Subject: Robotic lawn mower for our garden range

Hello,

We sell garden tools through discount stores and want a robotic lawn mower for owners of small gardens who are tired of mowing. It should keep lawns of up to 800 m² short on its own, passing over every part at least every two days in daylight. We plan 30,000 a year. It is a cheap product, so cost matters at every step.

It runs on our 20 V, 4 Ah tool pack (18 V nominal, 123 x 84 x 52 mm, 0.6 kg, slide foot, three contacts), which owners also use elsewhere. We want a 220 mm cut, 1.15 hours of mowing at a mean of 60 W, and a recharge within 90 minutes. Our charging station meets the mower's nose about 150 mm above the lawn, with two contacts 34 mm apart, and gives 24 V and up to 4 A. The lawn's edge is marked by our buried signal wire.

Owners must be able to set the cutting height by hand, from 30 mm or lower to 50 mm or higher. The mower must climb 20° on dry grass. It stays outdoors all season, so we ask for IP24. It must fit a shelf space of 680 x 460 x 260 mm, weigh no more than 10.5 kg, and be easy to carry with one hand.

Children and pets will be near it. It must meet EN 50636-2-107, notice when it runs into something or is lifted, and stop at a push by anyone, however clumsy.

Our factory is a plastics moulder with hand assembly. Its moulds can have three slides at most and no unscrewing cores.

Regards,
Product management, garden tools

The designer's answer:

**What the lawn asks of drive and battery**

At 0.4 m/s a 220 mm cut covers 0.4 x 0.22 x 3,600 = 317 m² an hour. A cycle of 1.15 h mowing and 1.5 h charging averages 138 m²/h. Two 12-hour days give 3,300 m², four times the lawn, which leaves room for overlap.

The pack holds 18 V x 4 Ah = 72 Wh, and 60 W for 1.15 h takes 69 Wh. There is almost nothing to spare, so the mower must be light and the cutter small.

**Two driven wheels and two casters**

A steered front axle needs another actuator and can't turn on the spot at the wire. Four driven wheels need two more gear motors. I drive two rear wheels, steer by their difference in speed, and rest the nose on two casters 212 mm apart. A single caster would take the middle of the nose, where the board that senses the wire lies, and the mower would tip more easily.

The wheels are 192 mm over their lugs, on a 356 mm track. The blade circle lies ahead of the axle, and the battery stands upright behind it, where its weight helps the driven wheels.

**Torque up a 20° bank**

At 9.4 kg the slope pulls with 92 x sin 20° = 31.5 N. Rolling resistance, taken as a tenth of the load, adds 8.7 N. Each wheel needs 40.2 / 2 x 0.096 = 1.9 N m. The bought 42 mm gear motor gives 3 N m rated and 6 N m peak at 40 rpm, which is 0.4 m/s on this wheel.

The gearbox carries no wheel load: its tang only turns a stainless spindle in two 6001 bearings. If the whole weight lands on one wheel with a shock factor of three, 277 N acts 18 mm outside the circlip groove. On the 11.5 mm diameter there that is 277 x 18 / 149 = 33 MPa, or about 100 MPa with a notch factor of three, which the steel bears, as 303 yields at about 240 MPa. The outer bearing sees 277 x 33 / 11 = 830 N, well inside its static rating of 2,360 N.

The bearings sit in a PBT-GF30 mount, since this plastic hardly swells in the wet. It is moulded, and its seats are then bored in one chucking so that they line up.

**Small swinging blades**

A rigid bar cuts well, but it hits a stone or a foot with the inertia of the whole rotor and needs a stronger motor. Three hardened stainless blades, 0.6 mm thick, swing on shoulder screws under a 190 mm PA6-GF30 disc. They stand out 15 mm and fold back when they hit something. A 55 W motor turns the disc directly at 3,100 rpm. Each blade pulls on its screw with about 0.0027 kg x 0.0925 m x 325² = 26 N.

A skirt with a comb at the nose is there to keep feet out. The shield's rim ends 5 mm below the blades, except for the front 120° where the grass enters. Fins under the chassis guard the way from behind.

**Moving only the cutter**

Raising the whole chassis would move its wheels or casters and need links at several corners. I raise only the motor with its disc and shield. The motor stands in a cup that slides on three keys in a guide. The knob turns a drum with a coarse thread of 45 mm lead, so the 35 mm from 25 to 60 mm takes 280°, less than one turn. At the lowest setting 49 mm of key is engaged with 0.25 mm of play. The disc can then tip by 0.3°, or 0.6 mm at the blade tips. A rubber bellows closes the gap round the cup.

The thread needs no unscrewing core, because the mould's parting follows it.

**A shell that feels bumps**

A bumper switch at the front misses a knock on the side. Instead the whole shell stands on four rubber posts and can move 6 mm forward or back. Magnets in it pass over Hall sensors. It also sways sideways; how clearly the sensors see that has to be tested. At 0.4 m/s the mower carries 0.5 x 9.4 x 0.4² = 0.75 J. The posts, at an estimated 10 N/mm together, take only 0.18 J in 6 mm. A foam buffer therefore comes in after 2.5 mm of a frontal bump, and lugs end that travel. Over its 3.5 mm it must take the other 0.57 J, a mean of 163 N, and its grade has to be chosen for that. A bump in reverse meets no foam, so the controller must then keep under 0.4 x √(0.18 / 0.75) = 0.2 m/s.

The posts must not carry the mower. After the shell has risen 2 mm, a bar under the tail catches a shelf on the chassis, and two fins on the skirt catch its floor. The bar is also the carrying handle. The caster stems drop 8 mm when the nose is lifted, and another pair of Hall sensors sees it. Lifting by the bar leaves the casters loaded, though, and would leave the blades running. So a Hall sensor on each side of the tail, under a magnet in the shell, also sees the shell rise and stops them. The magnet's middle lies 15 mm above the sensor. A lift takes it 1.8 mm higher, which weakens the field to (15 / 16.8)³ = 71%. This costs two more magnets, small boards and leads. A full bump weakens the field even more, so the controller compares it with the bump sensors. That it doesn't take a bump for a lift, or a lift with a tug at the bar for a bump, is still to be shown.

**A stop for a clumsy hand**

The stop button is 102 x 40 mm and floats on two springs over two switches wired in series. It lands on two feet in line with the switches, so a push on either end still opens one. A latch then stops all three drives until the start key is pressed. The blade motor brakes on its shorted windings, in an estimated one second.

**Dry inside, wet outside**

Wheel motors and boards live in a tub of PP-GF30 under a PC-ABS cover. Sixteen screws press a silicone gasket by 22%. The battery bay is a pocket open to below, outside this box, closed by a hatch with a foam pad. The wheel drives enter through O-rings.

**Moulds for 30,000 a year**

A thermoformed shell would need a cheaper tool, but its bosses, post cups and screw wells would have to be bonded on by hand. At this volume injection moulding wins for the housings. It asks for draft, even walls near 3 mm, and rounded roots on loaded ribs. The shell is ASA, which stands sunlight. The tub has the most demanding tool: a slide for each wheel drive and a pin for the main switch, which makes three.

Bought parts are the motors, pack, LCD, switches, bearings, bushes, seals, magnets, connectors, vent, caps and fasteners.

**Wiring, assembly and service**

The main board lies flat over the gear motors, and the cutter's lead has a slack loop for its travel. The cover's leads are long enough to plug in with the cover held above the tub. The charging lead from the shell ends in a sealed M8 plug. Two pins share each pole, so each carries 3.7 / 2 = 1.9 A of its 3 A.

The tub takes drives, casters, cutter carrier and boards in turn. The finished cover follows, then knob, lid, wheels and disc. The shell is then lowered on and secured by grip and skirt from below, and the battery and hatch finish the job. Blades change from below with one hexagon key.

**Check against the brief**

- Size: met, 611 x 412 x 232 mm in a space of 680 x 460 x 260 mm. Mass: met, 9.4 of 10.5 kg.
- Cut: met, 220 mm. Height: met, 25 to 60 mm where 30 to 50 mm is asked.
- Lawn of 800 m²: not met along walls, where a strip stays uncut; elsewhere to be tested. The sum above gives four passes on average, but a random path could still miss a spot in two days, by chance e^-4 = 1.8% of the lawn. The controller therefore steers lanes 110 mm apart, half a cut, by a gyroscope on the main board. That halves the 3,300 m² to 1,650, still twice the lawn. Neighbouring lanes may then drift apart by another 110 mm, or 0.2° over the 28 m of a square lawn. Whether they keep to that, also after a charge, is to be tested.
- Slope of 20°: the torque is met, 1.9 of 3 N m. Tyre grip is to be tested.
- 1.15 hours of mowing: to be tested. It holds only while the mean stays at 60 W; thick grass will shorten it, and a pack that has aged by more than 4% misses it. I ask the buyer whether the figure is for a new pack.
- Recharge in 90 minutes: to be tested. At 4 A the bulk takes about an hour.
- Pack, station and wire: provided for; docking and wire pickup are to be tested.
- IP24: to be tested. EN 50636-2-107: bump, lift at nose and tail, stop, blade braking and the reach of feet and fingers to the blades are to be tested.
- One-hand carrying: a 104 mm bar is provided; comfort is to be tested.
- Moulds: met, three slides at most and no unscrewing cores.
- Cost: not costed; parts, tools and assembly must be added up before release.

Some weak spots stay open. The cutter motor sits in a plastic cup and sheds heat badly, so a thermistor lets the controller slow the mower. At its rated 3.9 A it turns 70 - 55 = 15 W into heat; how hot it gets has to be worked out, and may call for a metal cup. Cup, motor and cam follower are one spare part, because the follower is welded on. Taking out the pack means undoing four screws, though owners also use it elsewhere, so the buyer must say whether the hatch needs a latch instead. The blade circle ends 96 mm inside the mower's widest point, so a strip along walls stays uncut. The brief wants every part mown, so I ask the buyer whether owners may trim this strip by hand.

design.py (build123d, millimetres) builds the pieces and their assembly, and ends with product, the parts list, where each made piece names the folder of its shop programs. Its other words: bodies: what moves as one, the first standing still; joins: how the copies of a body hold; joints: a tree, each at 0 in the pose drawn; holds_by: the pair that keeps a setting, or hand, or load; lifted: off the floor for this move; stops: copies that meet at the end of a range; couples: gears, screws, belts and cables; followers: pushed along until they touch; rolls: how it runs on the floor; springs: their two ends; cables: drawn only; order: each copy with the way it comes from, and how far; show: about six seconds of the product at work; along: threaded on before the wire is fixed; bends: pressed aside as the other moves; yearly: how many are made in a year; spec: the ratings, loads, sizes and flows of such a product; turn: leaves its place by turning; drives: what moves each axis; tools: tool points with their payload. Part 1 of 4:

FILE: design.py
"""Robotic lawn mower, 20 V, 220 mm cut. The origin is on the floor under the rear axle; the nose points to -x."""
import math
from functools import cache

from build123d import *


# ---------------------------------------------------------------- mouldings in general
DRAFT = 1.5
PIN_DRAFT, BORE_DRAFT = 0.5, 0.7
SHUT_DRAFT = 3.5                # where the two halves of a mould shut on each other
CORNER_R, ROOT_R = 1.5, 0.8     # inside corners between walls, and at the roots of ribs and bosses
GATE_RELIEF = 0.8               # room for the vestige of a gate in the face that lies on it
GAP = 0.4                       # between mouldings that lie on each other
FAR = 400                       # a cut that runs right through

# ---------------------------------------------------------------- main axes
AXLE_Z = 96
CUTTER_X = -148                 # under the raised part of the lid

# ---------------------------------------------------------------- shell
SHELL_WALL = 3
ARCH_R = 110
RIM_Z = [(-460, 58), (-380, 65), (-250, 71), (-162, 81), (-111, 82)]    # lower edge, nose to wheel arch
TAIL_RIM_Z = 104
LIP_H, ARCH_LIP, FLARE_INSET = 10, 6, 2.5
RIM_PLAN_Z = 70                 # the height at which the rim has the plan below
RIM_NOSE = [(-449, 0), (-446, 50), (-436, 98), (-412, 140), (-372, 165), (-318, 171), (-250, 171)]
RIM_ARCH = [(-162, 200), (-105, 206), (-30, 207), (50, 206), (118, 203)]
RIM_TAIL = [(118, 203), (130, 172), (139, 125), (139, 60), (138, 0)]
# Cheeks, one row for each station from the nose back: wall foot, crease, edge of the ledge, root of the ledge.
CHEEK = [((-447, 0, 52), (-434, 0, 134), (-421, 0, 150), (-392, 0, 155)),
         ((-444, 49, 52), (-432, 48, 135), (-419, 45, 151), (-391, 28, 155)),
         ((-434, 97, 52), (-424, 92, 138), (-412, 86, 154), (-388, 54, 158)),
         ((-411, 138, 52), (-402, 129, 143), (-391, 118, 155), (-378, 72, 160)),
         ((-371, 163, 52), (-367, 152, 149), (-361, 136, 158), (-353, 80, 163)),
         ((-320, 169, 52), (-320, 159, 157), (-319, 143, 165), (-315, 83, 172)),
         ((-266, 169, 52), (-266, 161, 166), (-266, 145, 174), (-266, 85, 181)),
         ((-208, 169, 52), (-208, 162, 173), (-208, 147, 183), (-208, 86, 190)),
         ((-140, 169, 52), (-140, 163, 178), (-140, 149, 191), (-140, 87, 196))]
BAND_BULGE = 0.2                # how round the band between crease and ledge is
# Sunken panels, for each station that they cross: height of the knee, depth behind the crease.
SCOOP_KNEES, PANEL_KNEES = [(140, -0.7), (104, -0.7), (97, 0.6), (97, 2), (97, 3), (97, 3), (97, 3)], [(85, -0.7)] * 5
SCOOP_END = ((-233, 161, 170), (-263, 161, 97), (-250, 168, 82))
PANEL_END = ((-433, 50, 130), (-442, 57, 74), (-435, 47, 85))
FANG_NOTCH = [(60, 130), (68, 96), (89, 86), (95, 150), (98, 200)]      # y, z
FANG_NOTCH_BACK = [(-421, 80), (-403, 130), (-397, 230)]                # x, z; it leaves a land on the hidden edge of each point
LOUVRE_X, LOUVRE_Z, LOUVRE_PITCH, LOUVRES = -345, 166, 51, 3
LOUVRE_RISE = 9                 # from one louvre to the next
LOUVRE_IN = (96, [(-34, -3), (0, -7), (28, 7)])                         # y; front lip, valley, rear lip as x, z
LOUVRE_OUT = (137, [(24, 0), (38, -1), (58, 7)])
# Hull, one row for each station: foot, two handles, crest of the wheel hump, valley beside the deck.
HULL = [((-290, 156, 46), (-290, 138, 115), (-290, 108, 166), (-290, 77, 176), (-290, 66, 176)),
        ((-245, 174, 46), (-245, 157, 128), (-245, 116, 184), (-245, 88, 198), (-245, 78, 199)),
        ((-203, 188, 46), (-203, 170, 149), (-203, 137, 202), (-203, 92, 208), (-203, 80, 203)),
        ((-160, 199, 46), (-160, 185, 170), (-160, 156, 222), (-160, 99, 223), (-160, 84, 206)),
        ((-100, 199, 46), (-100, 195, 203), (-100, 173, 230), (-100, 106, 230), (-100, 86, 209)),
        ((-40, 199, 46), (-32, 197, 220), (-32, 179, 233), (-32, 110, 232), (-33, 87, 211)),
        ((10, 199, 46), (31, 197, 212), (36, 176, 224), (37, 110, 228), (31, 87, 209)),
        ((50, 199, 46), (81, 196, 184), (90, 178, 199), (92, 110, 205), (89, 84, 198)),
        ((80, 199, 46), (110, 197, 129), (121, 178, 141), (128, 110, 146), (124, 82, 142)),
        ((100, 199, 46), (122, 197, 66), (133, 176, 76), (137, 110, 79), (132, 82, 75))]
HULL_FULLNESS = 2
FLARE = [(-163, 70), (-126, 169), (-30, 213), (60, 190), (107, 100)]    # edge of the pad round the arch: x, z
DECK_PLAN = [(-368, 30, 120), (-360, 69, 30), (-250, 86, 300), (-197, 87, 20), (-177, 82, 20), (-20, 84, 900), (97, 80, 40)]
DECK_Z = [(-385, 188), (-300, 201), (-200, 210), (-100, 215), (-20, 217), (50, 214), (110, 204)]
DECK_CROWN, DECK_EDGE_R = 3, 2
HOOD_PLAN = [(80, 70, 0), (154, 60, 14), (162, 30, 90)]                 # the grip at the tail
HOOD_Z = [(70, 196), (136, 182), (172, 140)]
OPENING = [(-229, 64, 14), (-45, 75, 300), (88, 72, 32)]
COLLAR_Z = 197
# Nose trim, one row for each station: foot, crease, ridge, groove at the bonnet.
TRIM = [((-437, 0, 70), (-431, 0, 167), (-375, 0, 189), (-357, 0, 183)),
        ((-435, 44, 70), (-428, 42, 168), (-373, 36, 189), (-355, 32, 183)),
        ((-427, 82, 70), (-418, 72, 170), (-365, 63, 191), (-348, 50, 184)),
        ((-403, 105, 70), (-397, 90, 173), (-344, 78, 194), (-334, 59, 187)),
        ((-348, 111, 70), (-345, 97, 179), (-306, 86, 200), (-303, 66, 191)),
        ((-282, 116, 70), (-281, 101, 188), (-262, 91, 205), (-260, 73, 196)),
        ((-205, 122, 70), (-205, 108, 198), (-205, 96, 211), (-205, 78, 202))]
TRIM_WALL, TRIM_BULGE = 2.5, 3
TRIM_END = [(-272, 54), (-226, 107), (-220, 140)]                      # plan of the slanted end of each arm
TRIM_FACET = ((-268, 84, 206), (-246, 104, 199), (-232, 104, 198))      # three points of the bevel at that end
TRIM_SCREWS = [(-380, 68, 168), (-290, 91, 180)]                        # x, y and the floor of the well
WELL_D = 9
BADGE_X, BADGE_L, BADGE_W, BADGE_T, BADGE_PIN_Y, BADGE_PIN_D, BADGE_PIN_L = -290, 30, 112, 3, 25, 3, 3
FLOAT = 6                       # the shell gives way so far to either end
BUMP_MAGNET, BUMP_MAGNET_Z = (-252, 17), 193
TAIL_MAGNET, TAIL_MAGNET_Z = (80, 102), 148                             # it rises with the shell when the mower is lifted by its grip
BUMP_PAD_T, BUMP_PAD_L, BUMP_PAD_H, BUMP_PAD_R = 7, 80, 10, 2           # the buffer that meets the chassis' front rim
BUMP_STOP_Y, BUMP_STOP_W = 46, 5                                        # a lug on that rim at each end of the buffer ends the travel
LIFT_PLAY = 2                   # the shell rises so far before it takes the chassis with it
GRIP_X, GRIP_W, GRIP_L, GRIP_H, GRIP_WALL = 134, 16, 104, 14, 2.4
GRIP_SCREW_Y, GRIP_POST_D, GRIP_POST_Z = 44, 14.4, 150
BRACE_FOOT, BRACE_T, BRACE_SPREAD, BRACE_H = 13, 1.5, 30, 40            # a rib through each of the grip's bosses
LEAD_CLIP_AT, LEAD_CLIP_Z, LEAD_CLIP_D, LEAD_CLIP_T, LEAD_CLIP_REACH = (-364, -40), 159, 5, 1.2, 10.5
SPRUE_HOLE_D = 7                # under the badge, where the sprue is drilled away

# ---------------------------------------------------------------- screws for plastics: size, pilot hole, clearance hole, boss
BIG, BIG_PILOT, BIG_CLEAR, BIG_BOSS = 3.9, 3.2, 4.3, 8.5
SMALL, SMALL_PILOT, SMALL_CLEAR, SMALL_BOSS = 2.9, 2.3, 3.2, 6.6
MAGNET_D, MAGNET_H = 6, 3
INSERT_D, INSERT_L = 5, 6       # heat-set insert M4, drawn at the size of its hole, into which its knurl melts
SEAL_WASHER = (3.2, 6, 0.5)     # nylon, under the head of each M3 screw that passes from wet to dry

# ---------------------------------------------------------------- charging port
PORT_FLOOR_Z, PORT_BAY_Y, PORT_BAY_X, PORT_BAY_DRAFT = 131, 53, -392, 0.6
PORT_MOUTH = [(-44, 137, 2), (44, 137, 2), (38, 161, 2), (-38, 161, 2)]  # y, z
PORT_FRAME = [(-57, 131, 1), (57, 131, 1), (45, 166, 4), (-45, 166, 4)]
PORT_FUNNEL, PORT_FUNNEL_DEPTH = [(-52, 133.5, 2), (52, 133.5, 2), (40, 162, 2), (-40, 162, 2)], 3.5
PORT_LEDGE_X, PORT_LEDGE_W, PORT_LEDGE_Z, PORT_LEDGE_R = -415, 60, 142, 90
PORT_NOTCH = [(67, 55), (64, 100), (57.6, 131), (45.3, 166.4)]          # in the nose trim
PORT_FRONT_X, PORT_FRAME_X, PORT_BACK_X, PORT_WALL = -436, -433, -402, 2.2
PORT_SCREW_Y, PORT_SCREW_Z, CONTACT_Y, PORT_LEAD_Z = 31, 149, 17, 155.5
CONTACT_T, CONTACT_W, CONTACT_R, CONTACT_FOOT, CONTACT_DROP, CONTACT_LEAF, CONTACT_TIP, CONTACT_TIP_ANGLE = 0.5, 10, 1.5, 9, 6, 20, 8.1, 45
CONTACT_PRELOAD = 3             # degrees by which the tip is bent further than it sits

# ---------------------------------------------------------------- skirt
SKIRT_Z, SKIRT_WALL, SKIRT_INSET, SKIRT_DRAFT, SKIRT_TONGUE = 27, 2.5, 4.3, 2.5, 4
SKIRT_END = [(-111, 86), (-105, 52), (-93, 27)]                         # x, z, before the wheel
SKIRT_GUARD = [(-100, 27), (-102, 24.5), (-114, 24.5), (-116, 27), (-318, 27, 8), (-333, 11, 20), (-365, 11, 5), (-368, 27, 2)]
SKIRT_WINDOW = [(-394, 78, 10), (-401, 92, 10), (-401, 127, 25), (-368, 156, 25), (-305, 158, 6), (-294, 133, 6), (-266, 133, 6), (-250, 153, 6),
                (-178, 178, 6), (-165, 152, 6), (-135, 152, 6), (-124, 188, 4), (-60, 188, 0)]
COMB_TEETH, COMB_PITCH, COMB_T, COMB_TOP_Z = 13, 18, 4.4, 49
COMB_TOOTH = [(1, 50), (13, 24, 2.5), (20, 24, 2.5), (28, 50)]          # x behind the rim, z
SKIRT_SCREWS = [(-408, 64), (-280, 144), (-156, 172)]
PILLAR_Z, PILLAR_D = 144, 19
CATCHES = (68, 78, 88)          # ribs in the shell's nose that hold the tongue, along the rim from its middle
CATCH_L, CATCH_T, CATCH_H, CATCH_R, CATCH_PLAY = 10, 1.6, 40, 1.2, 1
KEEPER_Y, KEEPER_T, KEEPER_NOSE = 112, 3.6, 12                          # a fin on each middle pillar reaches under the tub

# ---------------------------------------------------------------- chassis
CASE_WALL = 3
TUB_PLAN = [(-372, 124, 34), (104, 124, 26)]
SPLIT_Z, FLOOR_Z, SUMP_Z = 134, 90, 60
SUMP_FRONT = [(-28, 50, 60), (-50, 140, 0)]
RIM_W, RIM_UNDER_Z, GROOVE_W, GROOVE_Z = 7.5, 127.5, 5, 130
GASKET_W, GASKET_H, TONGUE_W, TONGUE_H = 4, 3.6, 2, 1.2
CASE_SCREWS = [(-382.5, 64), (-369.5, 121.5), (-315, 134.5), (-225, 134.5), (-140, 134.5), (-55, 134.5), (55, 134.5), (114.5, 30)]
EAR_H = 13
TUB_RIBS, TUB_STRINGERS, SUMP_RIBS = (-320, -285, -250, -215), [(-215, 25), (-96, 66), (-96, 104)], [(0, 1), (55, 46), (78, 46)]
GUARD_FINS, GUARD_FIN_X, GUARD_FIN_T, GUARD_FIN_RAMP = (74, 89.5, 105, 120.5), (-15, 78), 2.6, 26
MAIN_SWITCH_AT, MAIN_SWITCH_THREAD, MAIN_SWITCH_FLANGE_D = (82, 88), 20, 25     # y, z in the rear wall
MAIN_SWITCH_BALL, MAIN_SWITCH_TIP, MAIN_SWITCH_DEPTH, MAIN_SWITCH_TAB_Y = 16, 10, 28, 3.5
MAIN_SWITCH_SEAL_T, MAIN_SWITCH_SEAL_ROOM = 1, 0.8
DECK_LOW_Z, CONSOLE_Z, PANEL_Z = 146, 191, 200
CONSOLE_PLAN = [(-268, 44, 10), (-232, 82, 20), (86, 84, 45)]
BAY_HUMP_PLAN, BAY_HUMP_Z = [(50, 54, 4), (99, 54, 10)], 175
PANEL_PLAN = [(-200, 55, 6), (-45, 66, 200), (82, 65, 28)]
POSTS = [(-320, 42, 146), (10, 110, 174)]                               # x, y and the cover under it
POST_BOSS_H, POST_FREE, POST_D, POST_SHOULDER_D, POST_NECK_D, POST_HEAD_D, POST_HEAD_H = 8, 24, 10, 19, 12, 15, 5
POST_SPIGOT_L, POST_CUP_D = 10, 17
SOCKET_L, SOCKET_W, SOCKET_T, SOCKET_PITCH, SOCKET_LEAD = 40, 21, 2.5, 31, 0.8
COVER_RIBS, COVER_STRINGERS, COVER_SIDE_RIBS = (-305, -280), (21, 64), (-215, -175, -125, -85, -45, 55)
SHELF_W, SHELF_R, SHELF_GUSSETS, SHELF_GUSSET_Z = 44, 3, (-18, 0, 18), 168
SHELF_LIP_T, SHELF_LIP_H = 2.4, 6                                       # behind the tail grip, clear of the shell's travel
VENT_AT, VENT_HOLE_D = (-150, 104), 10
INLET_AT, INLET_HOLE_D, INLET_THREAD, INLET_FACE, INLET_TAIL = (-292.5, 0), 10.2, 10, 3, 15      # M8 circular connector for the shell's lead
PLUG_THREAD, PLUG_REACH, PLUG_TURN, PLUG_ARM, PLUG_D = 8, 6.5, 19, 24, 12.5

# ---------------------------------------------------------------- console
HINGE_X, HINGE_Z, HINGE_D, HINGE_PIN_L, HINGE_LUG_Y, HINGE_LUG_T, HINGE_LUG_R, LID_OPEN = -213, 202, 4, 12, 46, 4, 4.2, 100
HINGE_GRIP, HINGE_EAR_T, HINGE_PLAY = 0.02, 3, 0.3
LID_PLAN = [(-221, 60, 9), (-45, 71, 30), (-2, 54, 8)]
LID_WALL, LID_TOP_Z, LID_TILT, LID_EDGE, LID_FRONT_Z = 2.4, 214, 1, 2, 207.6
LID_NOTCH_L, LID_NOTCH_W = 10.5, 21
LID_MAGNET, LID_MAGNET_GAP = (-50, 56), 0.6
DOME_PLAN, DOME_H = [(-210, 54, 6), (-126, 56, 4), (-72, 35, 4)], 8
DOME_TOP = [(-194, 47, 4), (-132, 49, 3), (-93, 36, 3)]
CAP_T, CAP_INSET, CAP_PINS = 1.6, 2, [(-184, 36), (-104, 28)]
STOP_X, STOP_L, STOP_W, STOP_TOP_Z, STOP_BEVEL, STOP_TRAVEL, STOP_WALL = 30, 40, 102, 231, 4, 3, 2.4
BEZEL_PLAN, BEZEL_TOP_Z, BEZEL_DRAFT, BEZEL_SCREW_Y = [(1, 64, 12), (59, 64, 12)], 215, 11, 60
STOP_SPRING_Y, STOP_SPRING_D, STOP_SPRING_WIRE, STOP_SPRING_FREE, STOP_SPRING_COILS = 20, 8, 0.7, 38, 13
SWITCH_Y, SWITCH_L, SWITCH_W, SWITCH_H, SWITCH_PIN_H, SWITCH_GAP, STOP_FOOT_W = 38, 20, 6.4, 10, 3.2, 0.3, 8
RAIN_AT = (71, 6)
WINDOW_X, WINDOW_L, WINDOW_W, WINDOW_T, WINDOW_R, WINDOW_LAND = -71, 42, 72, 1, 5, 4
KEYS, KEY_X, KEY_PITCH, KEY_D, KEY_SWITCH_H, KEYPAD_SQUEEZE, KEYPAD_BEAD = 6, -26, 16, 11, 5, 0.4, 0.5

# ---------------------------------------------------------------- boards
BOARD_T = 1.6
MAIN_Z, MAIN_PLAN = 124, [(-86, 92, 3), (42, 92, 3), (42, 58, 2), (19, 58, 2)]
MAIN_SCREWS, MAIN_RESTS = [(-79, 84), (34, 84)], [(-66, -10), (-12, 10)]
DISPLAY_Z, DISPLAY_PLAN, DISPLAY_SCREWS = 190, [(-103, 54, 3), (-7, 54, 3)], [(-97, 46), (-41, 24), (-12, 32)]
FRONT_BOARD_X, FRONT_BOARD_Z, FRONT_BOARD_L, FRONT_BOARD_W, FRONT_BOARD_SCREW_Y = -348, 102, 30, 160, 40
SOCKETS = {"battery": (9, 0), "switch": (9, 31), "charge": (-76, -30), "cutter": (-75, 0), "front": (-79, 30), "display": (-50, 38), "rain": (-6, 0),
           "left drive": (-38, -81.5), "right drive": (-38, 81.5), "left lift": (-79, -65), "right lift": (-79, 65),
           "left bump": (-79, -50), "right bump": (-79, 50), "left stop": (10, -42), "right stop": (10, 42),
           "left tail": (30, -70), "right tail": (30, 70)}     # on the main board
SOCKET_PEG_D, SOCKET_PEG = 3, (2.35, 5.8)                               # pegs of the two angled Micro-Fit 3.0 sockets
DISPLAY_SOCKET, FRONT_SOCKET, HALL_SOCKET = (-44, 0), (6, 20), (0, -6)
HALL_PLAN, HALL_HOLES, HALL_BOSS_H = [(-14, -11.5, 2), (14, -11.5, 2), (14, 5, 2), (-14, 5, 2)], [(-10, 0), (10, 0)], 6
BUMP_OFFSET = 5                 # one bump sensor lies ahead of its magnet and one behind, so that their difference tells the way

# ---------------------------------------------------------------- battery
PACK_T, PACK_W, PACK_L = 52, 84, 123        # 20 V 4 Ah tool pack with a slide foot
PACK_X, PACK_FOOT_T, PACK_FOOT_W, PACK_NECK_W = 29.5, 4, 48, 38
BAY_PLAN, BAY_Z, BAY_DRAFT, BAY_RAIL_L, BAY_RAIL_LEAD = [(26.5, 44.5, 4), (90, 44.5, 4)], 42, 0.7, 45, 7
BAY_RAMP_Z, BAY_RAMP_PLAY, BAY_RAMP_T, BAY_RAMP_Y = (70, 112), 0.35, 3, (12, 22)
BAY_MOUTH = [(26, 62, 6), (90.5, 62, 6)]    # wider than the pack by a finger on each side
HATCH_SCREWS, HATCH_BOSS, HATCH_T, HATCH_SKIDS, HATCH_SKID_H = [(19.5, 36), (97, 36)], 9.6, 3, (-52, -26, 0, 26, 52), 4
HATCH_PAD_T, HATCH_PAD_ROOM, HATCH_PAD_OVER, HATCH_PAD_W, HATCH_PAD_BAR = 3, 2, 2.5, 4, 14
TERMINAL_X, TERMINAL_PITCH, TERMINAL_T, TERMINAL_W, TERMINAL_L, TERMINAL_HEAD_W, TERMINAL_TAB, TERMINAL_BARB = 33.5, 10, 1, 5, 17, 9, 8, 0.3

# ---------------------------------------------------------------- wheel drive; z runs outward from the gearbox's face
DRIVE_Y = 126
GEARMOTOR_D, GEARMOTOR_L, GEARMOTOR_FLANGE_D, GEARMOTOR_PCD, TANG_D, TANG_AF, TANG_L = 42, 94, 48, 41, 8, 6, 12
MOUNT_SPIGOT_D, MOUNT_WEB, MOUNT_FLANGE_Z, MOUNT_FLANGE_T, MOUNT_HUB_D, MOUNT_L, MOUNT_SCREW = 53.4, 3.5, 8, 3, 34.8, 43, (31, 21)
MOUNT_ORING, MOUNT_ORING_CORD = 53, 2
MOUNT_GLAND_D, MOUNT_GLAND_L, MOUNT_LEAD_L, MOUNT_LEAD_ANGLE = 56.6, 2.8, 1.6, 18        # the ring's room, behind a lead-in to ISO 3601-2
MOUNT_COLLAR_Z = MOUNT_FLANGE_Z - MOUNT_LEAD_L                                          # a collar on the mount pushes the ring through the lead-in
BEARING_D, BEARING_OD, BEARING_W, BEARING_Z, SEAL_OD, SEAL_W = 12, 28, 8, (15, 26), 30, 7     # 6001-2RS
BEARING_GRIP, BEARING_RACE_D, GEARBOX_PLAY, TANG_PLAY = 0.07, 17.1, 0.03, 0.1
SPINDLE_HEAD_D, SPINDLE_SHOULDER_D, SPINDLE_Z0, SPINDLE_AF, SPINDLE_THREAD, SPINDLE_END, CIRCLIP_GROOVE = 20, 16, 3, 8.2, 8, 70, (11.5, 1.1)
HUB_Z, WEB_Z, WEB_T, WHEEL_RIBS = 45, 55, 3, 10
WHEEL_HUB_AF, WHEEL_HUB_NECK_D, WHEEL_HUB_PLAY, WHEEL_WASHER = 24, 16, 0.1, (8.4, 24, 2)
TYRE_Z, TYRE_R, TYRE_LIP, RIM_R, RIM_T = (32, 72), 87, 2, 82, 3.7
LUGS, LUG_ROOT, LUG_TIP, LUG_BEVEL, TYRE_SHOULDER = 18, 6.8, 4, 3, 3.5
WHEEL_TURN = 58
CAP_R, CAP_RING_R, CAP_Z, SPOKE_T, BEAD_R, BEAD_W, CENTRE_D = 77.6, 64, 67.5, 4, 75, 3.4, 27
CAP_STEP_R, CAP_STEP_T, CAP_BLOCK, CAP_COLLAR_R = 58, 1.4, [(12, 2), (24, 7.4)], 17.5
SPOKES = 5
SPOKE_ARM = [(12, 1.2), (42, 2.2), (51, 10), (66, 14.5), (61, 28.5), (46, 20.5), (36, 7.8), (12, 5.4)]    # one arm of a fork: along, across
POCKET = [(21, 0, 3), (42, 22, 12), (58, 14, 8)]                         # the wheel's pocket between two forks
HOOK_X, HOOK_T, HOOK_W, HOOK_ROOT_W, HOOK_BARB = 63.4, 1.6, 8, 9.4, 0.7

# ---------------------------------------------------------------- casters
CASTER_AT, CASTER_R, CASTER_W, CASTER_TRAIL, CASTER_DROP = (-346, 106), 30, 22, 15, 8
CASTER_AXLE_D, FORK_GAP, FORK_T, FORK_Z, FORK_BOSS_D = 6, 24, 3.8, 66, 15
STEM_D, STEM_Z, STEM_COLLAR_Z, STEM_COLLAR_D, STEM_TOP_Z, TOWER_Z, TOWER_D = 8, 67, 80, 13, 129, (83, 107), 16
STEM_RUN_D = 7.75               # runs free in a bush that is pressed in and swollen with water
BUSH_OD, BUSH_L, BUSH_FLANGE_D, BUSH_FLANGE_T, BUSH_GRIP = 10, 7.5, 15, 1, 0.09
TOWER_CAP_D, TOWER_CAP_L, TOWER_CAP_WALL, TOWER_CAP_Z = 15.9, 32, 1, 98.5

# ---------------------------------------------------------------- cutter
CUT_Z, CUT_LOW, CUT_HIGH, CUT_D = 40, 25, 60, 220
BLADES, BLADE_L, BLADE_W, BLADE_T, BLADE_EYE, BLADE_HOLE, BLADE_BEVEL = 3, 35, 18, 0.6, 9, 6.3, 25
BLADE_PIVOT_R = round(math.sqrt(CUT_D ** 2 - BLADE_W ** 2) / 2 - (BLADE_L - BLADE_EYE), 1)
BLADE_LAND, BLADE_CORNER_R = 0.1, 1
DISC_Z, DISC_T, DISC_D, DISC_PILOT_D, DISC_PCD = 41, 3, 190, 16, 32
HUB_FLANGE_D, HUB_FLANGE_T, HUB_NECK_D, HUB_TOP_Z, CUTTER_SHAFT_D, KEY_W, KEY_TO = 42, 6, 18, 54, 8, 2, 5
MOTOR_D, MOTOR_L, MOTOR_PCD, MOTOR_PILOT_D, MOTOR_ORING, MOTOR_ORING_CORD = 56, 44, 40, 22, 55, 4
CUP_Z, CUP_TOP_Z, CUP_D, CUP_WALL, CUP_FLOOR = 58, 174, 68, 2.5, 3
CUP_KEYS, CUP_KEY_R, CUP_KEY_Z, CUP_KEY_PLAY = [(90, 4), (180, 16), (270, 4)], 37.6, 84, 0.25     # angle and width; the front key is a rib on each side of the follower
LEAD_SLOT_W, LEAD_SLOT_Z = 9, 98
SHIELD_T, SHIELD_R, SHIELD_EDGE_Z, SHIELD_PAD_R = 2.5, 117, 42, 26
CUP_GATE, SHIELD_RELIEF_D = (18, 0), 8                                  # the cup is fed through its floor, over a relief in the shield's pad
SHIELD_RIM_Z, SHIELD_MOUTH = CUT_Z - 5, 120                             # the rim ends under the blades, but for the sector that the grass enters by
WELL_R, WELL_TOP_Z, WELL_HOLE_R, GUIDE_PCD = 56.5, 104, 46, 106
GUIDE_R, GUIDE_WALL, GUIDE_FLANGE_R, GUIDE_TOP_Z, GUIDE_GUSSETS = 34.9, 4, 58.5, 184, 8
BELLOWS_R, BELLOWS_WALL, BELLOWS_FLANGE, BELLOWS_ROOM, BELLOWS_FOLDS = (38.5, 45.6), 1.2, 1.5, 1.2, 6
CAM_R, CAM_Z, CAM_LEAD, CAM_RIB_R, CAM_RIB_T, CAM_RIB_Z, CAM_RUNOUT = 25, (131, 184), 45, 30.5, 3, 152, 15
CAM_PIN_D, CAM_PIN_R, CAM_PIN_Z, FOLLOWER_R, FOLLOWER_T, FOLLOWER_W = 4, 27, (148.3, 155.6), 35.2, 2, 9
SPIGOT_D, SPIGOT_Z, STUB_D, STUB_FLAT, KNOB_ORING_CORD, KNOB_GLAND_D = 20, 202, 11, 4.2, 2.5, 23.8
KNOB_GLAND_Z = SPIGOT_Z - KNOB_ORING_CORD - 0.8
KNOB_D, KNOB_Z, KNOB_WALL, KNOB_POINTER, KNOB_STOP_R, KNOB_STOP_T = 70, (201, 213.5), 2.5, 20, (27.5, 31), 3.2
KNOB_RANGE = [(z - CUT_Z) * 360 / CAM_LEAD for z in (CUT_LOW, CUT_HIGH)]


# ================================================================ shapes that many pieces share
def slope(degrees):
    return math.tan(math.radians(degrees))


def between(table, x):
    """The height at x on the straight runs of a table of (x, z)."""
    (x0, z0), (x1, z1) = next((run for run in zip(table, table[1:]) if x <= run[1][0]), table[-2:])
    return z0 + (z1 - z0) * (x - x0) / (x1 - x0)


def both(half):
    """A whole plan from its corners on the +y side, front to rear."""
    return [*half, *((x, -y, *r) for x, y, *r in reversed(half) if y)]


def pair(x, y):
    return [(x, -y), (x, y)]


def pairs(table):
    return [(x, y * side, *rest) for x, y, *rest in table for side in (-1, 1)]


def polar(r, degrees, centre=(0, 0)):
    return centre[0] + r * math.cos(math.radians(degrees)), centre[1] + r * math.sin(math.radians(degrees))


def spaced(count, start=0):
    return [start + 360 * k / count for k in range(count)]


def oblong(x0, x1, y0, y1, r=0):
    return [(x0, y0, r), (x1, y0, r), (x1, y1, r), (x0, y1, r)]


def hexagon(af, r):
    return [(*polar(af / math.sqrt(3), a), r) for a in spaced(6)]


def outline(corners, inset=0.0, z=0.0):
    """A closed line through corners (x, y, radius), moved inward by inset."""
    points = [Vector(c[0], c[1], z) for c in corners]
    sense = math.copysign(1, sum(a.cross(b).Z for a, b in zip(points, points[1:] + points[:1])))
    edges, ends = [], []
    for k, p in enumerate(points):
        before, after = (p - points[k - 1]).normalized(), (points[(k + 1) % len(points)] - p).normalized()
        n0, n1 = (Vector(-d.Y, d.X) * sense for d in (before, after))
        p, turn = p + (n0 + n1) * (inset / (1 + n0.dot(n1))), math.atan2(before.cross(after).Z, before.dot(after))
        r = max(corners[k][2] - inset * math.copysign(1, turn * sense), 0.3) if len(corners[k]) > 2 and corners[k][2] else 0
        reach = r * math.tan(abs(turn) / 2)
        ends.append((p - before * reach, before, p + after * reach))
    for k, (start, way, end) in enumerate(ends):
        edges.append(Edge.make_line(ends[k - 1][2], start))
        if (end - start).length:
            edges.append(Edge.make_tangent_arc(start, way, end))
    return Wire(edges)


def prism(corners, z0, z1, inset=0.0, draft=DRAFT, at=Plane.XY):
    """The outline at z0, drawn to z1 and narrowing on the way by the draft."""
    if not draft:
        return at * Solid.extrude(Face(outline(corners, inset, z0)), (0, 0, z1 - z0))
    return at * Solid.make_loft([outline(corners, inset, z0), outline(corners, inset + abs(z1 - z0) * slope(draft), z1)], True)


def turned(profile, centre=(0, 0), at=Plane.XY):
    """A round body from its half section (r, z, radius)."""
    section = Face(outline(profile)).rotate(Axis.X, 90)
    return at * (Pos(*centre) * Solid.revolve(section, 360, Axis.Z))


def peg(d, z0, z1, centre=(0, 0), draft=PIN_DRAFT, at=Plane.XY):
    """A boss or a core pin, d across at z0 and narrowing toward z1."""
    return turned([(0, z0), (d / 2, z0), (d / 2 - abs(z1 - z0) * slope(draft), z1), (0, z1)], centre, at)


def rod(d, z0, z1, centre=(0, 0), at=Plane.XY):
    return peg(d, z0, z1, centre, 0, at)


def pilot(d, mouth, end, centre=(0, 0), at=Plane.XY):
    """A cored hole with draft, d across 5 in from its mouth, where the screw's thread bears."""
    return peg(d + 10 * slope(BORE_DRAFT), mouth, end, centre, BORE_DRAFT, at)


def block(x0, x1, y0, y1, z0, z1):
    return Solid.make_box(abs(x1 - x0), abs(y1 - y0), abs(z1 - z0), Plane((min(x0, x1), min(y0, y1), min(z0, z1))))


def rib(a, b, z0, z1, thick, draft=PIN_DRAFT):
    """A rib from a to b in plan, thick at its root z0."""
    side = Vector(a[1] - b[1], b[0] - a[0]).normalized() * (thick / 2)
    return prism([tuple(Vector(p) + side * s)[:2] for p, s in ((a, 1), (a, -1), (b, -1), (b, 1))], z0, z1, draft=draft)


def frame(corners, z0, z1, outer, inner, draft=DRAFT):
    """A wall between two insets of an outline, thinning from z0 to z1."""
    return prism(corners, z0, z1, outer, draft).cut(prism(corners, z0, z1, inner, -draft))


def capped(body, r):
    """The body with the edge round its top rounded."""
    return body.fillet(r, body.faces().sort_by(Axis.Z)[-1].edges())


def creases(body, z0=-FAR, z1=FAR, hollow=True):
    """The sharp inside corners that lie between two heights, or the sharp outside edges."""
    normals, found = {}, ShapeList()
    for face in body.faces():
        for edge in face.edges().filter_by_position(Axis.Z, z0 - 0.01, z1 + 0.01):
            normal = face.normal_at(edge @ 0.5)
            if edge in normals and normals[edge].cross(normal).dot(edge % 0.5) * (1 if hollow else -1) > 0.4:
                found.append(edge)
            normals[edge] = normal
    return found


def around(shape, angles):
    return [shape.rotate(Axis.Z, a) for a in angles]


def across(profile, y0=-FAR, y1=FAR, inset=0.0):
    """A side view (x, z, radius) drawn across from y0 to y1."""
    return prism(profile, -y0, -y1, inset, 0, Plane.XZ)


def fin(profile, z0, z1, thick, y=0, draft=PIN_DRAFT):
    """A lengthwise rib with a side view (x, z), thick at its root z0."""
    ends = [corner[0] for corner in profile]
    return across(profile).intersect(rib((min(ends) - 3, y), (max(ends) + 3, y), z0, z1, thick, draft)).solids()[0]


def lengthwise(profile, x0, x1, inset=0.0, draft=0):
    """A front view (y, z, radius) drawn along from x0 to x1."""
    return prism(profile, x0, x1, inset, draft, Plane.YZ)


def sides(*shapes):
    """Each shape and its mirror image on the other side."""
    return [s for shape in shapes for s in (shape, shape.mirror(Plane.XZ))]


def flipped(p):
    return Vector(p.X, -p.Y, p.Z)


def sunk(net, depth):
    """A net of stations, each a row of points, moved depth into the body that it describes."""
    moved = []
    for i, row in enumerate(net):
        before, after = net[max(i - 1, 0)], net[min(i + 1, len(net) - 1)]
        moved.append([])
        for j, p in enumerate(row):
            run = after[j] - before[j]
            normals = [run.cross(b - a).normalized() for a, b in zip(row[max(j - 1, 0):j + 1], row[max(j - 1, 0) + 1:j + 2])]
            moved[-1].append(p + (normals[0] + normals[-1]) * (depth / (1 + normals[0].dot(normals[-1]))))
    return moved


def skin(net, strips, weights=None):
    """A solid lofted on fair curves through closed stations of points. A strip of one step is straight; one of two or three is a curve with handles."""
    net, weights = [[*row, row[0]] for row in net], [*(weights or [1] * len(net[0])), 1]
    steps = [sum((b - a).length for a, b in zip(*rows)) for rows in zip(net, net[1:])]
    chords = [[(b - a) / step for a, b in zip(*rows)] for *rows, step in zip(net, net[1:], steps)]
    ways = [chords[0], *chords]
    for _ in range(20):
        for k, (h0, h1) in enumerate(zip(steps, steps[1:]), 1):
            ways[k] = [((3 * c0 - w0) * h1 + (3 * c1 - w1) * h0) / (2 * (h0 + h1)) for c0, c1, w0, w1 in zip(chords[k - 1], chords[k], ways[k - 1], ways[k + 1])]
    spans = [slice(sum(strips[:k]), sum(strips[:k + 1]) + 1) for k in range(len(strips))]
    faces = [Face(Wire([Edge.make_bezier(*row[span], weights=weights[span]) for span in spans])) for row in (net[0], net[-1])]
    for k, step in enumerate(steps):
        rows = [net[k], [p + w * step / 3 for p, w in zip(net[k], ways[k])], [p - w * step / 3 for p, w in zip(net[k + 1], ways[k + 1])], net[k + 1]]
        faces += [Face.make_bezier_surface([row[span] for row in rows], [weights[span]] * 4) for span in spans]
    return Solid(Shell(faces))


def round_the_nose(rows):
    """Stations from the left rear round the nose to the right rear."""
    return [[flipped(p) for p in row] for row in rows[:0:-1]] + rows


def lines(*points):
    return [Edge.make_line(a, b) for a, b in zip(points, points[1:])]


def level(points, like):
    """The points of an end station laid into the plane of three others."""
    normal = (like[1] - like[0]).cross(like[2] - like[0]).normalized()
    return [p - normal * (p - like[0]).dot(normal) for p in points]


# ================================================================ the shell's form; depth 0 is its outside
def rim_outline(inset, z):
    half = [Vector(x, y, z) for x, y in (*RIM_NOSE, *RIM_ARCH, *RIM_TAIL[1:])]
    ring = [flipped(half[1]), *half, flipped(half[-2])]
    moved = []
    for a, p, b in zip(ring, ring[1:], ring[2:]):
        n0, n1 = (Vector(d.Y, -d.X).normalized() for d in (p - a, b - p))
        moved.append(p + (n0 + n1).normalized() * inset)
    nose, arch, tail = moved[:len(RIM_NOSE)], moved[len(RIM_NOSE):][:len(RIM_ARCH)], moved[-len(RIM_TAIL):]
    return Wire([Edge.make_spline([*map(flipped, nose[:0:-1]), *nose]), Edge.make_line(nose[-1], arch[0]), Edge.make_spline(arch),
                 Edge.make_spline([*tail, *map(flipped, tail[-2::-1])]),
                 Edge.make_spline([*map(flipped, arch[::-1])]), Edge.make_line(flipped(arch[0]), flipped(nose[-1]))])


def rim_body(inset, z0, z1, draft=DRAFT):
    """The rim's plan between two heights; with draft it narrows upward, with a negative one downward."""
    return Solid.make_loft([rim_outline(inset + (z - RIM_PLAN_Z) * slope(draft), z) for z in (z0, z1)], True)


def under_rim(rise=0.0, arch=0.0, reach=FAR):
    """All that lies under the shell's lower edge, or under a line that runs rise above it and arch outside the wheel arch."""
    r = ARCH_R + arch
    front, rear = polar(r, 176, (0, AXLE_Z)), polar(r, math.degrees(math.asin((TAIL_RIM_Z + rise - AXLE_Z) / r)), (0, AXLE_Z))
    run = [(-2 * FAR, RIM_Z[0][1] + rise), *((x, z + rise) for x, z in RIM_Z[:-1]), (RIM_Z[-1][0] - arch, RIM_Z[-1][1] + rise), front]
    edge = Wire([*lines(*run), Edge.make_three_point_arc(front, (0, AXLE_Z + r), rear), *lines(rear, (FAR, rear[1]), (FAR, -FAR), (-2 * FAR, -FAR), run[0])])
    return Plane.XZ.offset(-reach) * Solid.extrude(Face(edge), (0, 0, 2 * reach))


def lip(depth):
    body = rim_body(depth, 30 - depth, 230).intersect(under_rim(LIP_H - depth, ARCH_LIP - depth))
    return body.solids()[0]


def flare(depth):
    points = [Vector(x, z) for x, z in FLARE]
    centre = Vector(0, AXLE_Z)
    points = [p - (p - centre).normalized() * depth for p in points]
    edge = Wire([Edge.make_spline(points), *lines(points[-1], (points[-1].X + 2, 20), (points[0].X - 2, 20), points[0])])
    pad = Plane.XZ.offset(-FAR) * Solid.extrude(Face(edge), (0, 0, FAR - 150 + depth))
    return sides(rim_body(FLARE_INSET + depth, 34 - depth, 230).intersect(pad).solids()[0])


def hull(depth):
    given = [[Vector(p) for p in row] for row in HULL]
    net = sunk([[*row, flipped(row[-1])] for row in given], depth)
    stations = []
    for k, row in enumerate(net):
        row = row[:-1]
        if k in (0, len(net) - 1):
            row = level(row, [row[0], flipped(row[0]), row[3]])
        stations.append([*row, *map(flipped, row[::-1])])
    weights = [1, HULL_FULLNESS, HULL_FULLNESS, 1, 1]
    return skin(stations, (3, 1, 1, 1, 3, 1), weights + weights[::-1])


def cheek_rows():
    return [[Vector(p) for p in row] for row in CHEEK]


def cheeks(depth):
    rows = []
    for foot, crease, ledge, root in cheek_rows():
        corner = Vector(crease.X, crease.Y, ledge.Z)
        rows.append([foot, crease, (crease + ledge) / 2 * (1 - 2 * BAND_BULGE) + corner * 2 * BAND_BULGE, ledge, root])
    stations = []
    net = sunk(round_the_nose(rows), depth)
    for k, row in enumerate(net):
        if k in (0, len(net) - 1):
            row = [Vector(CHEEK[-1][0][0] - depth, p.Y, p.Z) for p in row]
        stations.append([*row, Vector(row[-1].X, row[-1].Y, 42 - depth)])
    return skin(stations, (1, 2, 1, 1, 1))


def scoop(depth, knees, first, sill, ends):
    """A sunken panel in the cheek's wall: nearly plumb from the crease down to the knee, then out over a sill."""
    rows = []
    for (foot, crease, *_), (knee_z, sink) in zip(round_the_nose(cheek_rows())[first:], knees):
        out = Vector(foot.X - crease.X, foot.Y - crease.Y).normalized()
        plumb = out * slope(2) + Vector(0, 0, -1)
        knee = crease - out * sink + plumb * (crease.Z - knee_z)
        rows.append([knee + out * 22 - Vector(0, 0, sill), knee, knee - plumb * (crease.Z + 12 - knee_z)])
    net = sunk(rows, depth)
    sections = []
    for k, (toe, knee, top) in enumerate(net):
        points = [toe, knee, top, Vector(toe.X, toe.Y, top.Z)]
        sections.append(level(points, points) if k in (0, len(net) - 1) else points)
    body = skin(sections, (1, 1, 1, 1))
    for a, b, c in ends:
        normal = (b - a).cross(c - a).normalized()
        normal *= math.copysign(1, normal.dot(net[len(net) // 2][1] - a))
        body = body.cut(Plane(a - normal * depth, z_dir=normal) * block(-FAR, FAR, -FAR, FAR, -FAR, 0)).solids().sort_by(SortBy.VOLUME)[-1]
    return body


def louvres(depth):
    cuts = []
    for k in range(LOUVRES):
        sections = []
        for y, notch in (LOUVRE_IN, LOUVRE_OUT):
            points = [Vector(LOUVRE_X + k * LOUVRE_PITCH + x, y, LOUVRE_Z + k * LOUVRE_RISE + z - 1.1 * depth) for x, z in notch]
            points += [points[2] + Vector(0, 0, 9 + depth), points[0] + Vector(0, 0, 14 + depth)]
            lean = 0.3 * (y == LOUVRE_OUT[0])
            sections.append(Wire.make_polygon([p + Vector(0, lean * (p.Z - points[1].Z + 3 * depth)) for p in points]))
        cuts.append(Solid.make_loft(sections, True))
    return sides(*cuts)


@cache
def front(depth, panels=True):
    """The cheeks and the chin, with the notch in which the trim's two points lie."""
    body = cheeks(depth)
    middle = len(CHEEK) - 1
    if panels:
        body = body.cut(*sides(scoop(depth, SCOOP_KNEES, middle + 2, 38, [[Vector(p) for p in SCOOP_END]])))
        end = [Vector(p) for p in PANEL_END]
        body = body.cut(scoop(depth, PANEL_KNEES, middle - 2, 30, [end, [*map(flipped, end)]]))
    (toe_x, toe_z), _, (top_x, top_z) = FANG_NOTCH_BACK
    notch = lengthwise([*((-y, z) for y, z in FANG_NOTCH[::-1]), *FANG_NOTCH], -FAR - 80, top_x + 12, -depth)
    notch = notch.cut(across([(toe_x, toe_z - 20), *FANG_NOTCH_BACK, (0, top_z), (0, toe_z - 20)], inset=depth))
    return body.cut(notch).cut(*louvres(depth)) if panels else body.cut(notch)


@cache
def nose(depth):
    """The nose trim's form; the shell follows it one trim wall further in."""
    rows = []
    for foot, crease, ridge, groove in ([Vector(p) for p in row] for row in TRIM):
        rows.append([foot, crease, (crease + ridge) / 2 + Vector(0, 0, TRIM_BULGE * min((ridge - crease).length / 60, 1)), ridge, groove])
    net = sunk(round_the_nose(rows), depth)
    stations = []
    for k, row in enumerate(net):
        if k in (0, len(net) - 1):
            row = [Vector(TRIM[-1][0][0], p.Y, p.Z) for p in row]
        stations.append([*row, Vector(row[-1].X, row[-1].Y, 60 - depth)])
    end = prism([*TRIM_END, (-150, TRIM_END[-1][1]), (-150, 20), (TRIM_END[0][0], 20)], 40, 230, (200 - 40) * slope(DRAFT) - depth, -DRAFT)
    a, b, c = map(Vector, TRIM_FACET)
    facet = Plane(a, b - a, (b - a).cross(c - a) * -1).offset(-depth) * block(-40, 70, -40, 40, 0, 30)
    return skin(stations, (1, 2, 1, 1, 1)).cut(*sides(end)).cut(*sides(facet))


def deck_top(depth):
    """All that lies under the crowned top of bonnet and deck."""
    sections = []
    for x, z in DECK_Z:
        left, right = ((x, y, z - DECK_CROWN - depth) for y in (-100, 100))
        sections.append(Wire([Edge.make_three_point_arc(left, (x, 0, z - depth), right), *lines(right, (x, 100, 20), (x, -100, 20), left)]))
    return Solid.make_loft(sections)


def deck_plan(depth, z0=38, z1=240, draft=2):
    return prism(both(DECK_PLAN), z0 - depth, z1, depth - (200 - z0 + depth) * slope(draft), draft)


def deck(depth):
    body = deck_plan(depth).intersect(deck_top(depth)).solids()[0]
    return body if depth else body.fillet(DECK_EDGE_R, body.faces().sort_by(Axis.Z)[-1].edges())


def hood(depth):
    top = across([(HOOD_Z[0][0], 40), HOOD_Z[0], (*HOOD_Z[1], 14), HOOD_Z[2], (HOOD_Z[2][0], 40)], inset=depth)
    return prism(both(HOOD_PLAN), 90 - depth, 210, depth, 2).intersect(top).solids()[0]


def port_bay(depth):
    return prism(oblong(-FAR - 80, PORT_BAY_X, -PORT_BAY_Y, PORT_BAY_Y, 4), PORT_FLOOR_Z - depth, 230, -depth, -PORT_BAY_DRAFT)


@cache
def shell_body(depth):
    """Hull, cheeks, nose, deck, arch pads, lip and tail grip as one solid."""
    body = front(depth).fuse(nose(depth + TRIM_WALL + GAP)).cut(port_bay(depth))
    for part in (hull(depth), deck(depth), hood(depth), *flare(depth), lip(depth)):
        body = body.fuse(part)
    return body


# ================================================================ shell and what it carries
GRIP_Z = SPLIT_Z - LIFT_PLAY


def post_screws(x, y):
    return [(x + SOCKET_PITCH / 2 * side, y) for side in (-1, 1)]


def post_z(floor):
    """The heights of a post's socket plate, and of the shoulder on which the shell stands."""
    return floor + POST_BOSS_H, floor + POST_BOSS_H + SOCKET_T + POST_FREE

def badge_place():
    """The plane on the bonnet in which the badge lies."""
    crown = Edge.make_spline([(x, 0, z) for x, z in DECK_Z])
    spot = min((crown @ (k / 500) for k in range(500)), key=lambda p: abs(p.X - BADGE_X))
    tilt = math.degrees(math.atan2(between(DECK_Z, BADGE_X + 15) - between(DECK_Z, BADGE_X - 15), 30))
    return Pos(BADGE_X, 0, round(spot.Z - 1.5, 1)) * Rot(0, -round(tilt, 1), 0)


def badge_plan():
    return oblong(-BADGE_L / 2, BADGE_L / 2, -BADGE_W / 2, BADGE_W / 2, 4)


def shell_openings():
    """What the cavity's steel takes out of the shell: the console opening, the badge's seat, the wells and slots under the trim."""
    cuts = [prism(both(OPENING), COLLAR_Z, 240, 0, -DRAFT), badge_place() * prism(badge_plan(), 0, 6, -0.2, -10)]
    cuts += [peg(BADGE_PIN_D - 0.6, 192, 210, at, -SHUT_DRAFT) for at in pair(BADGE_X, BADGE_PIN_Y)]
    for x, y, z in pairs(TRIM_SCREWS):
        cuts.append(turned([(0, z - SHELL_WALL), (SMALL_CLEAR / 2, z - SHELL_WALL), (SMALL_CLEAR / 2, z), (WELL_D / 2, z), (WELL_D / 2 + 0.6, z + 28), (0, z + 28)], (x, y)))
    for z, y in (*pair(PORT_SCREW_Z, PORT_SCREW_Y), *pair(PORT_LEAD_Z, CONTACT_Y)):
        cuts.append(prism(oblong(PORT_BAY_X - 2, PORT_BAY_X + SHELL_WALL + 1, y - SMALL_CLEAR / 2, y + SMALL_CLEAR / 2), z - 2.5, 200, 2.5 * slope(SHUT_DRAFT), -SHUT_DRAFT))
    return cuts


def grip_brace(y):
    """Its foot lands on the grip's post, and it spreads up into the hood."""
    foot, reach, top = BRACE_FOOT / 2, BRACE_FOOT / 2 + BRACE_H * slope(BRACE_SPREAD), GRIP_POST_Z + BRACE_H
    return fin([(GRIP_X - foot, GRIP_POST_Z), (GRIP_X + foot, GRIP_POST_Z), (GRIP_X + reach, top), (GRIP_X - reach, top)], GRIP_POST_Z, top, BRACE_T, y, -PIN_DRAFT)


def skirt_catch(along):
    """A slotted rib, square to the rim, that straddles the skirt's tongue: a bump on the comb goes through it into the shell."""
    inset = SKIRT_INSET + SKIRT_WALL + CATCH_PLAY
    line = rim_outline(inset, 0).edges().sort_by(Axis.X)[0]
    at, way = line @ (0.5 + along / line.length), line % (0.5 + along / line.length)
    rim = between(RIM_Z, at.X)
    foot, slot, top = rim - 1, rim + SKIRT_TONGUE + CATCH_PLAY, rim + CATCH_H
    side = [(1, foot), (CATCH_L, foot), (CATCH_L + 0.5, top), (-inset, top), (-inset, slot), (-0.1, slot, CATCH_R), (0, rim + 1)]
    return Pos(at) * Rot(0, 0, -math.degrees(math.atan(way.X / way.Y))) * fin(side, foot, top, CATCH_T, 0, -PIN_DRAFT)


@cache
def shell_room():
    """The hollow of the shell, less its collar, wells, bosses and ribs."""
    solid = [prism(both(OPENING), COLLAR_Z, 240, -SHELL_WALL, -DRAFT)]
    solid += [peg(WELL_D + 2 * SHELL_WALL, z - SHELL_WALL, 220, (x, y), -1.2) for x, y, z in pairs(TRIM_SCREWS)]
    bosses = [(at, PILLAR_Z, []) for at in pairs(SKIRT_SCREWS)] + [(LEAD_CLIP_AT, LEAD_CLIP_Z, [])]
    bosses += [((x, y), GRIP_POST_Z, [grip_brace(y)]) for x, y in pair(GRIP_X, GRIP_SCREW_Y)]
    solid += [(peg(BIG_BOSS - 0.4, z, 240, at, -PIN_DRAFT) + ribs).cut(pilot(BIG_PILOT, z, 240, at)) for at, z, ribs in bosses]
    solid += sides(*map(skirt_catch, CATCHES))
    for x, y, floor in pairs(POSTS):
        z = post_z(floor)[1]
        solid.append(peg(POST_CUP_D, z, 240, (x, y), -BORE_DRAFT).cut(peg(POST_NECK_D + 0.2, z, 240, (x, y), BORE_DRAFT), peg(POST_NECK_D + 2, z, z + 2, (x, y), 45)))
    for x, y, z in pairs([(*BUMP_MAGNET, BUMP_MAGNET_Z), (*TAIL_MAGNET, TAIL_MAGNET_Z)]):
        solid.append(peg(MAGNET_D + 3.6, z, 220, (x, y), -PIN_DRAFT).cut(rod(MAGNET_D + 0.1, z, z + MAGNET_H, (x, y)), peg(MAGNET_D - 2.6, z, 220, (x, y))))
    return shell_body(SHELL_WALL).cut(*solid)


@cache
def make_shell():
    outside, room, openings = shell_body(0), shell_room(), shell_openings()
    under = under_rim().cut(*(rod(3 * MAGNET_D, TAIL_MAGNET_Z - 1, 220, at) for at in pair(*TAIL_MAGNET)))      # the tail magnets' bosses reach down past the wheel arch
    with BuildPart() as shell:
        add(outside)
        add(under, mode=Mode.SUBTRACT)
        add(room, mode=Mode.SUBTRACT)
        add(openings, mode=Mode.SUBTRACT)
        add(rod(SPRUE_HOLE_D, 192, 210, (BADGE_X, 0)), mode=Mode.SUBTRACT)
    return shell.part


def port_notch():
    return lengthwise([*PORT_NOTCH, *((-y, z) for y, z in PORT_NOTCH[::-1])], -FAR - 80, -415)


@cache
def trim_room():
    """What lies under the nose trim, less its bosses."""
    bosses = [peg(SMALL_BOSS, z, 215, (x, y), -PIN_DRAFT).cut(pilot(SMALL_PILOT, z, 215, (x, y))) for x, y, z in pairs(TRIM_SCREWS)]
    return nose(TRIM_WALL).cut(*bosses)


def trim_bounds():
    """The shell's forms at which the trim ends."""
    hump = hull(-GAP).cut(block(-FAR, -280, -FAR, FAR, 0, FAR))
    return [front(-GAP, False), deck_plan(-GAP - 0.2, 150, 214, SHUT_DRAFT), hump, port_notch()]


def make_nose_trim():
    outside, room, bounds = nose(0), trim_room(), trim_bounds()
    with BuildPart() as trim:
        add(outside)
        add(room, mode=Mode.SUBTRACT)
        for bound in bounds:
            add(bound, mode=Mode.SUBTRACT)
        add(trim.solids().sort_by(SortBy.VOLUME)[-1], mode=Mode.REPLACE)      # the form's floor falls away
    return trim.part


def make_badge():
    with BuildPart() as badge:
        add(prism(badge_plan(), 0, BADGE_T, 0, 10))
        fillet(badge.faces().sort_by(Axis.Z)[-1].edges(), 1)
        add([peg(BADGE_PIN_D, 0, -BADGE_PIN_L, at, 3) for at in pair(0, BADGE_PIN_Y)])
    return badge.part


def port_ledge(depth):
    """The bowed step at the back of the mouth, on which the station's tongue stops."""
    step = lengthwise(oblong(-PORT_LEDGE_W / 2, PORT_LEDGE_W / 2, PORT_MOUTH[0][1] - 1 - 3 * depth, PORT_LEDGE_Z), PORT_BACK_X + 0.5 + 2 * depth, PORT_LEDGE_X - 1, depth, DRAFT)
    return step.intersect(rod(2 * (PORT_LEDGE_R - depth), 0, FAR, (PORT_LEDGE_X + PORT_LEDGE_R, 0))).solids()[0]


def make_charging_port():
    funnel = Plane.YZ * Solid.make_loft([outline(PORT_FUNNEL, 0, PORT_FRONT_X), outline(PORT_MOUTH, 0.1, PORT_FRONT_X + PORT_FUNNEL_DEPTH)], True)
    with BuildPart() as port:
        add(lengthwise(PORT_MOUTH, PORT_FRAME_X, PORT_BACK_X + PORT_WALL, -PORT_WALL, DRAFT))
        add(lengthwise(PORT_FRAME, PORT_FRAME_X + 1.2, PORT_FRONT_X, 0, 12))
        fillet(creases(port.part), ROOT_R)
        for y in (-PORT_SCREW_Y, PORT_SCREW_Y):
            add(peg(SMALL_BOSS + 0.2, PORT_BACK_X, PORT_BAY_X + 0.15, (y, PORT_SCREW_Z), 1, Plane.YZ))
            add(pilot(SMALL_PILOT, PORT_BAY_X + 0.15, PORT_BACK_X + 1.5, (y, PORT_SCREW_Z), Plane.YZ), mode=Mode.SUBTRACT)
        for y in (-CONTACT_Y, CONTACT_Y):
            add(peg(SMALL_BOSS + 0.2, PORT_BACK_X, PORT_BAY_X - 1, (y, PORT_SCREW_Z), 1, Plane.YZ))
            add(pilot(SMALL_PILOT, PORT_BACK_X, PORT_BAY_X - 3, (y, PORT_SCREW_Z), Plane.YZ), mode=Mode.SUBTRACT)
        add(lengthwise(PORT_MOUTH, PORT_FRONT_X, PORT_BACK_X, -0.1, DRAFT), mode=Mode.SUBTRACT)
        add(port_ledge(0))
        fillet(creases(port.part).filter_by_position(Axis.X, PORT_LEDGE_X - 1, PORT_BACK_X + 0.1), ROOT_R)
        add([funnel, port_ledge(PORT_WALL)], mode=Mode.SUBTRACT)
        add([rod(3, PORT_BACK_X - 1, PORT_BAY_X, (y, PORT_LEAD_Z), Plane.YZ) for y in (-CONTACT_Y, CONTACT_Y)], mode=Mode.SUBTRACT)
    return port.part


def make_charging_contact():
    """The foot lies on z = 0 with its hole at the origin; the leaf stands up, and its tip, which bears on the port's floor, leads the station's tongue in."""
    r = CONTACT_R + CONTACT_T / 2
    knee = (CONTACT_DROP, CONTACT_LEAF)
    tip = (knee[0] + CONTACT_TIP * math.sin(math.radians(CONTACT_TIP_ANGLE)), knee[1] + CONTACT_TIP * math.cos(math.radians(CONTACT_TIP_ANGLE)))
    with BuildPart() as contact:
        with BuildSketch(Plane.XZ):
            with BuildLine():
                FilletPolyline((-CONTACT_FOOT, CONTACT_T / 2), (CONTACT_DROP, CONTACT_T / 2), knee, tip, radius=r)
            trace(line_width=CONTACT_T)
        extrude(amount=CONTACT_W / 2, both=True)
        Cylinder(SMALL_CLEAR / 2, 2, mode=Mode.SUBTRACT)
    return contact.part


def comb_recess(depth):
    reach = COMB_PITCH * COMB_TEETH / 2
    return prism(oblong(-470, -365, -reach, reach), COMB_TOP_Z + depth, 2, -depth, -SHUT_DRAFT)


def skirt_body(depth):
    """The skirt's outside, with its floor raised over the comb."""
    return rim_body(SKIRT_INSET + depth, SKIRT_Z + depth if depth else 5, 95, -SKIRT_DRAFT).cut(comb_recess(depth))


def comb_tooth(y):
    rim = between([(y, x) for x, y in RIM_NOSE], abs(y))
    side = across([(rim + x, *rest) for x, *rest in COMB_TOOTH])
    return side.intersect(rib((rim - 5, y), (rim + 35, y), COMB_TOP_Z + 2, 20, COMB_T, 1)).solids()[0]


def pillar_foot(x):
    return COMB_TOP_Z if x < SKIRT_WINDOW[0][0] else SKIRT_Z


def skirt_window():
    return prism(both(SKIRT_WINDOW), SKIRT_Z - 1, COMB_TOP_Z + 5, 0, -DRAFT)


def skirt_side():
    top = [(x, z + SKIRT_TONGUE) for x, z in RIM_Z[:-1]]
    return [*top, *SKIRT_END, *SKIRT_GUARD, (top[0][0], SKIRT_Z)]


def keeper():
    """The right keeper, whose underside rises from its pillar's foot."""
    x, y = SKIRT_SCREWS[1]
    foot, top = y - PILLAR_D / 2, FLOOR_Z - LIFT_PLAY
    under = lengthwise([(KEEPER_Y - 1, top - KEEPER_NOSE), (KEEPER_Y - 1, 0), (foot, 0), (foot, SKIRT_Z + 1)], -FAR, 0)
    return rib((x, KEEPER_Y), (x, y), SKIRT_Z, top, KEEPER_T).cut(under)


def make_skirt():
    teeth = Compound([comb_tooth(COMB_PITCH * (k - (COMB_TEETH - 1) / 2)) for k in range(COMB_TEETH)])
    teeth = teeth.intersect(rim_body(SKIRT_INSET + 0.3, 15, 60, -SKIRT_DRAFT))
    bead = across([*((x + 1, z + 1) for x, z in SKIRT_END[:2]), (SKIRT_END[2][0] + 1, SKIRT_Z), *((x - 3, z) for x, z in SKIRT_END[::-1])])
    bead = bead.intersect(rim_body(SKIRT_INSET - 1.5, 20, RIM_Z[-1][1] - 1, -SKIRT_DRAFT))
    outside, room = skirt_body(0), skirt_body(SKIRT_WALL)
    with BuildPart() as skirt:
        add(outside)
        add(bead)
        add(across(skirt_side()), mode=Mode.INTERSECT)
        add(rim_body(SKIRT_INSET + 6.2, 0, SKIRT_Z), mode=Mode.SUBTRACT)
        add(room, mode=Mode.SUBTRACT)
        add(teeth)
        add(skirt_window(), mode=Mode.SUBTRACT)
        add(sides(keeper()))
        for x, y in pairs(SKIRT_SCREWS):
            add(peg(PILLAR_D, pillar_foot(x), PILLAR_Z, (x, y), DRAFT))
            add([peg(PILLAR_D - 4.6, pillar_foot(x), PILLAR_Z - 3, (x, y), DRAFT), rod(BIG_CLEAR, PILLAR_Z - 3, PILLAR_Z, (x, y))], mode=Mode.SUBTRACT)
    return skirt.part
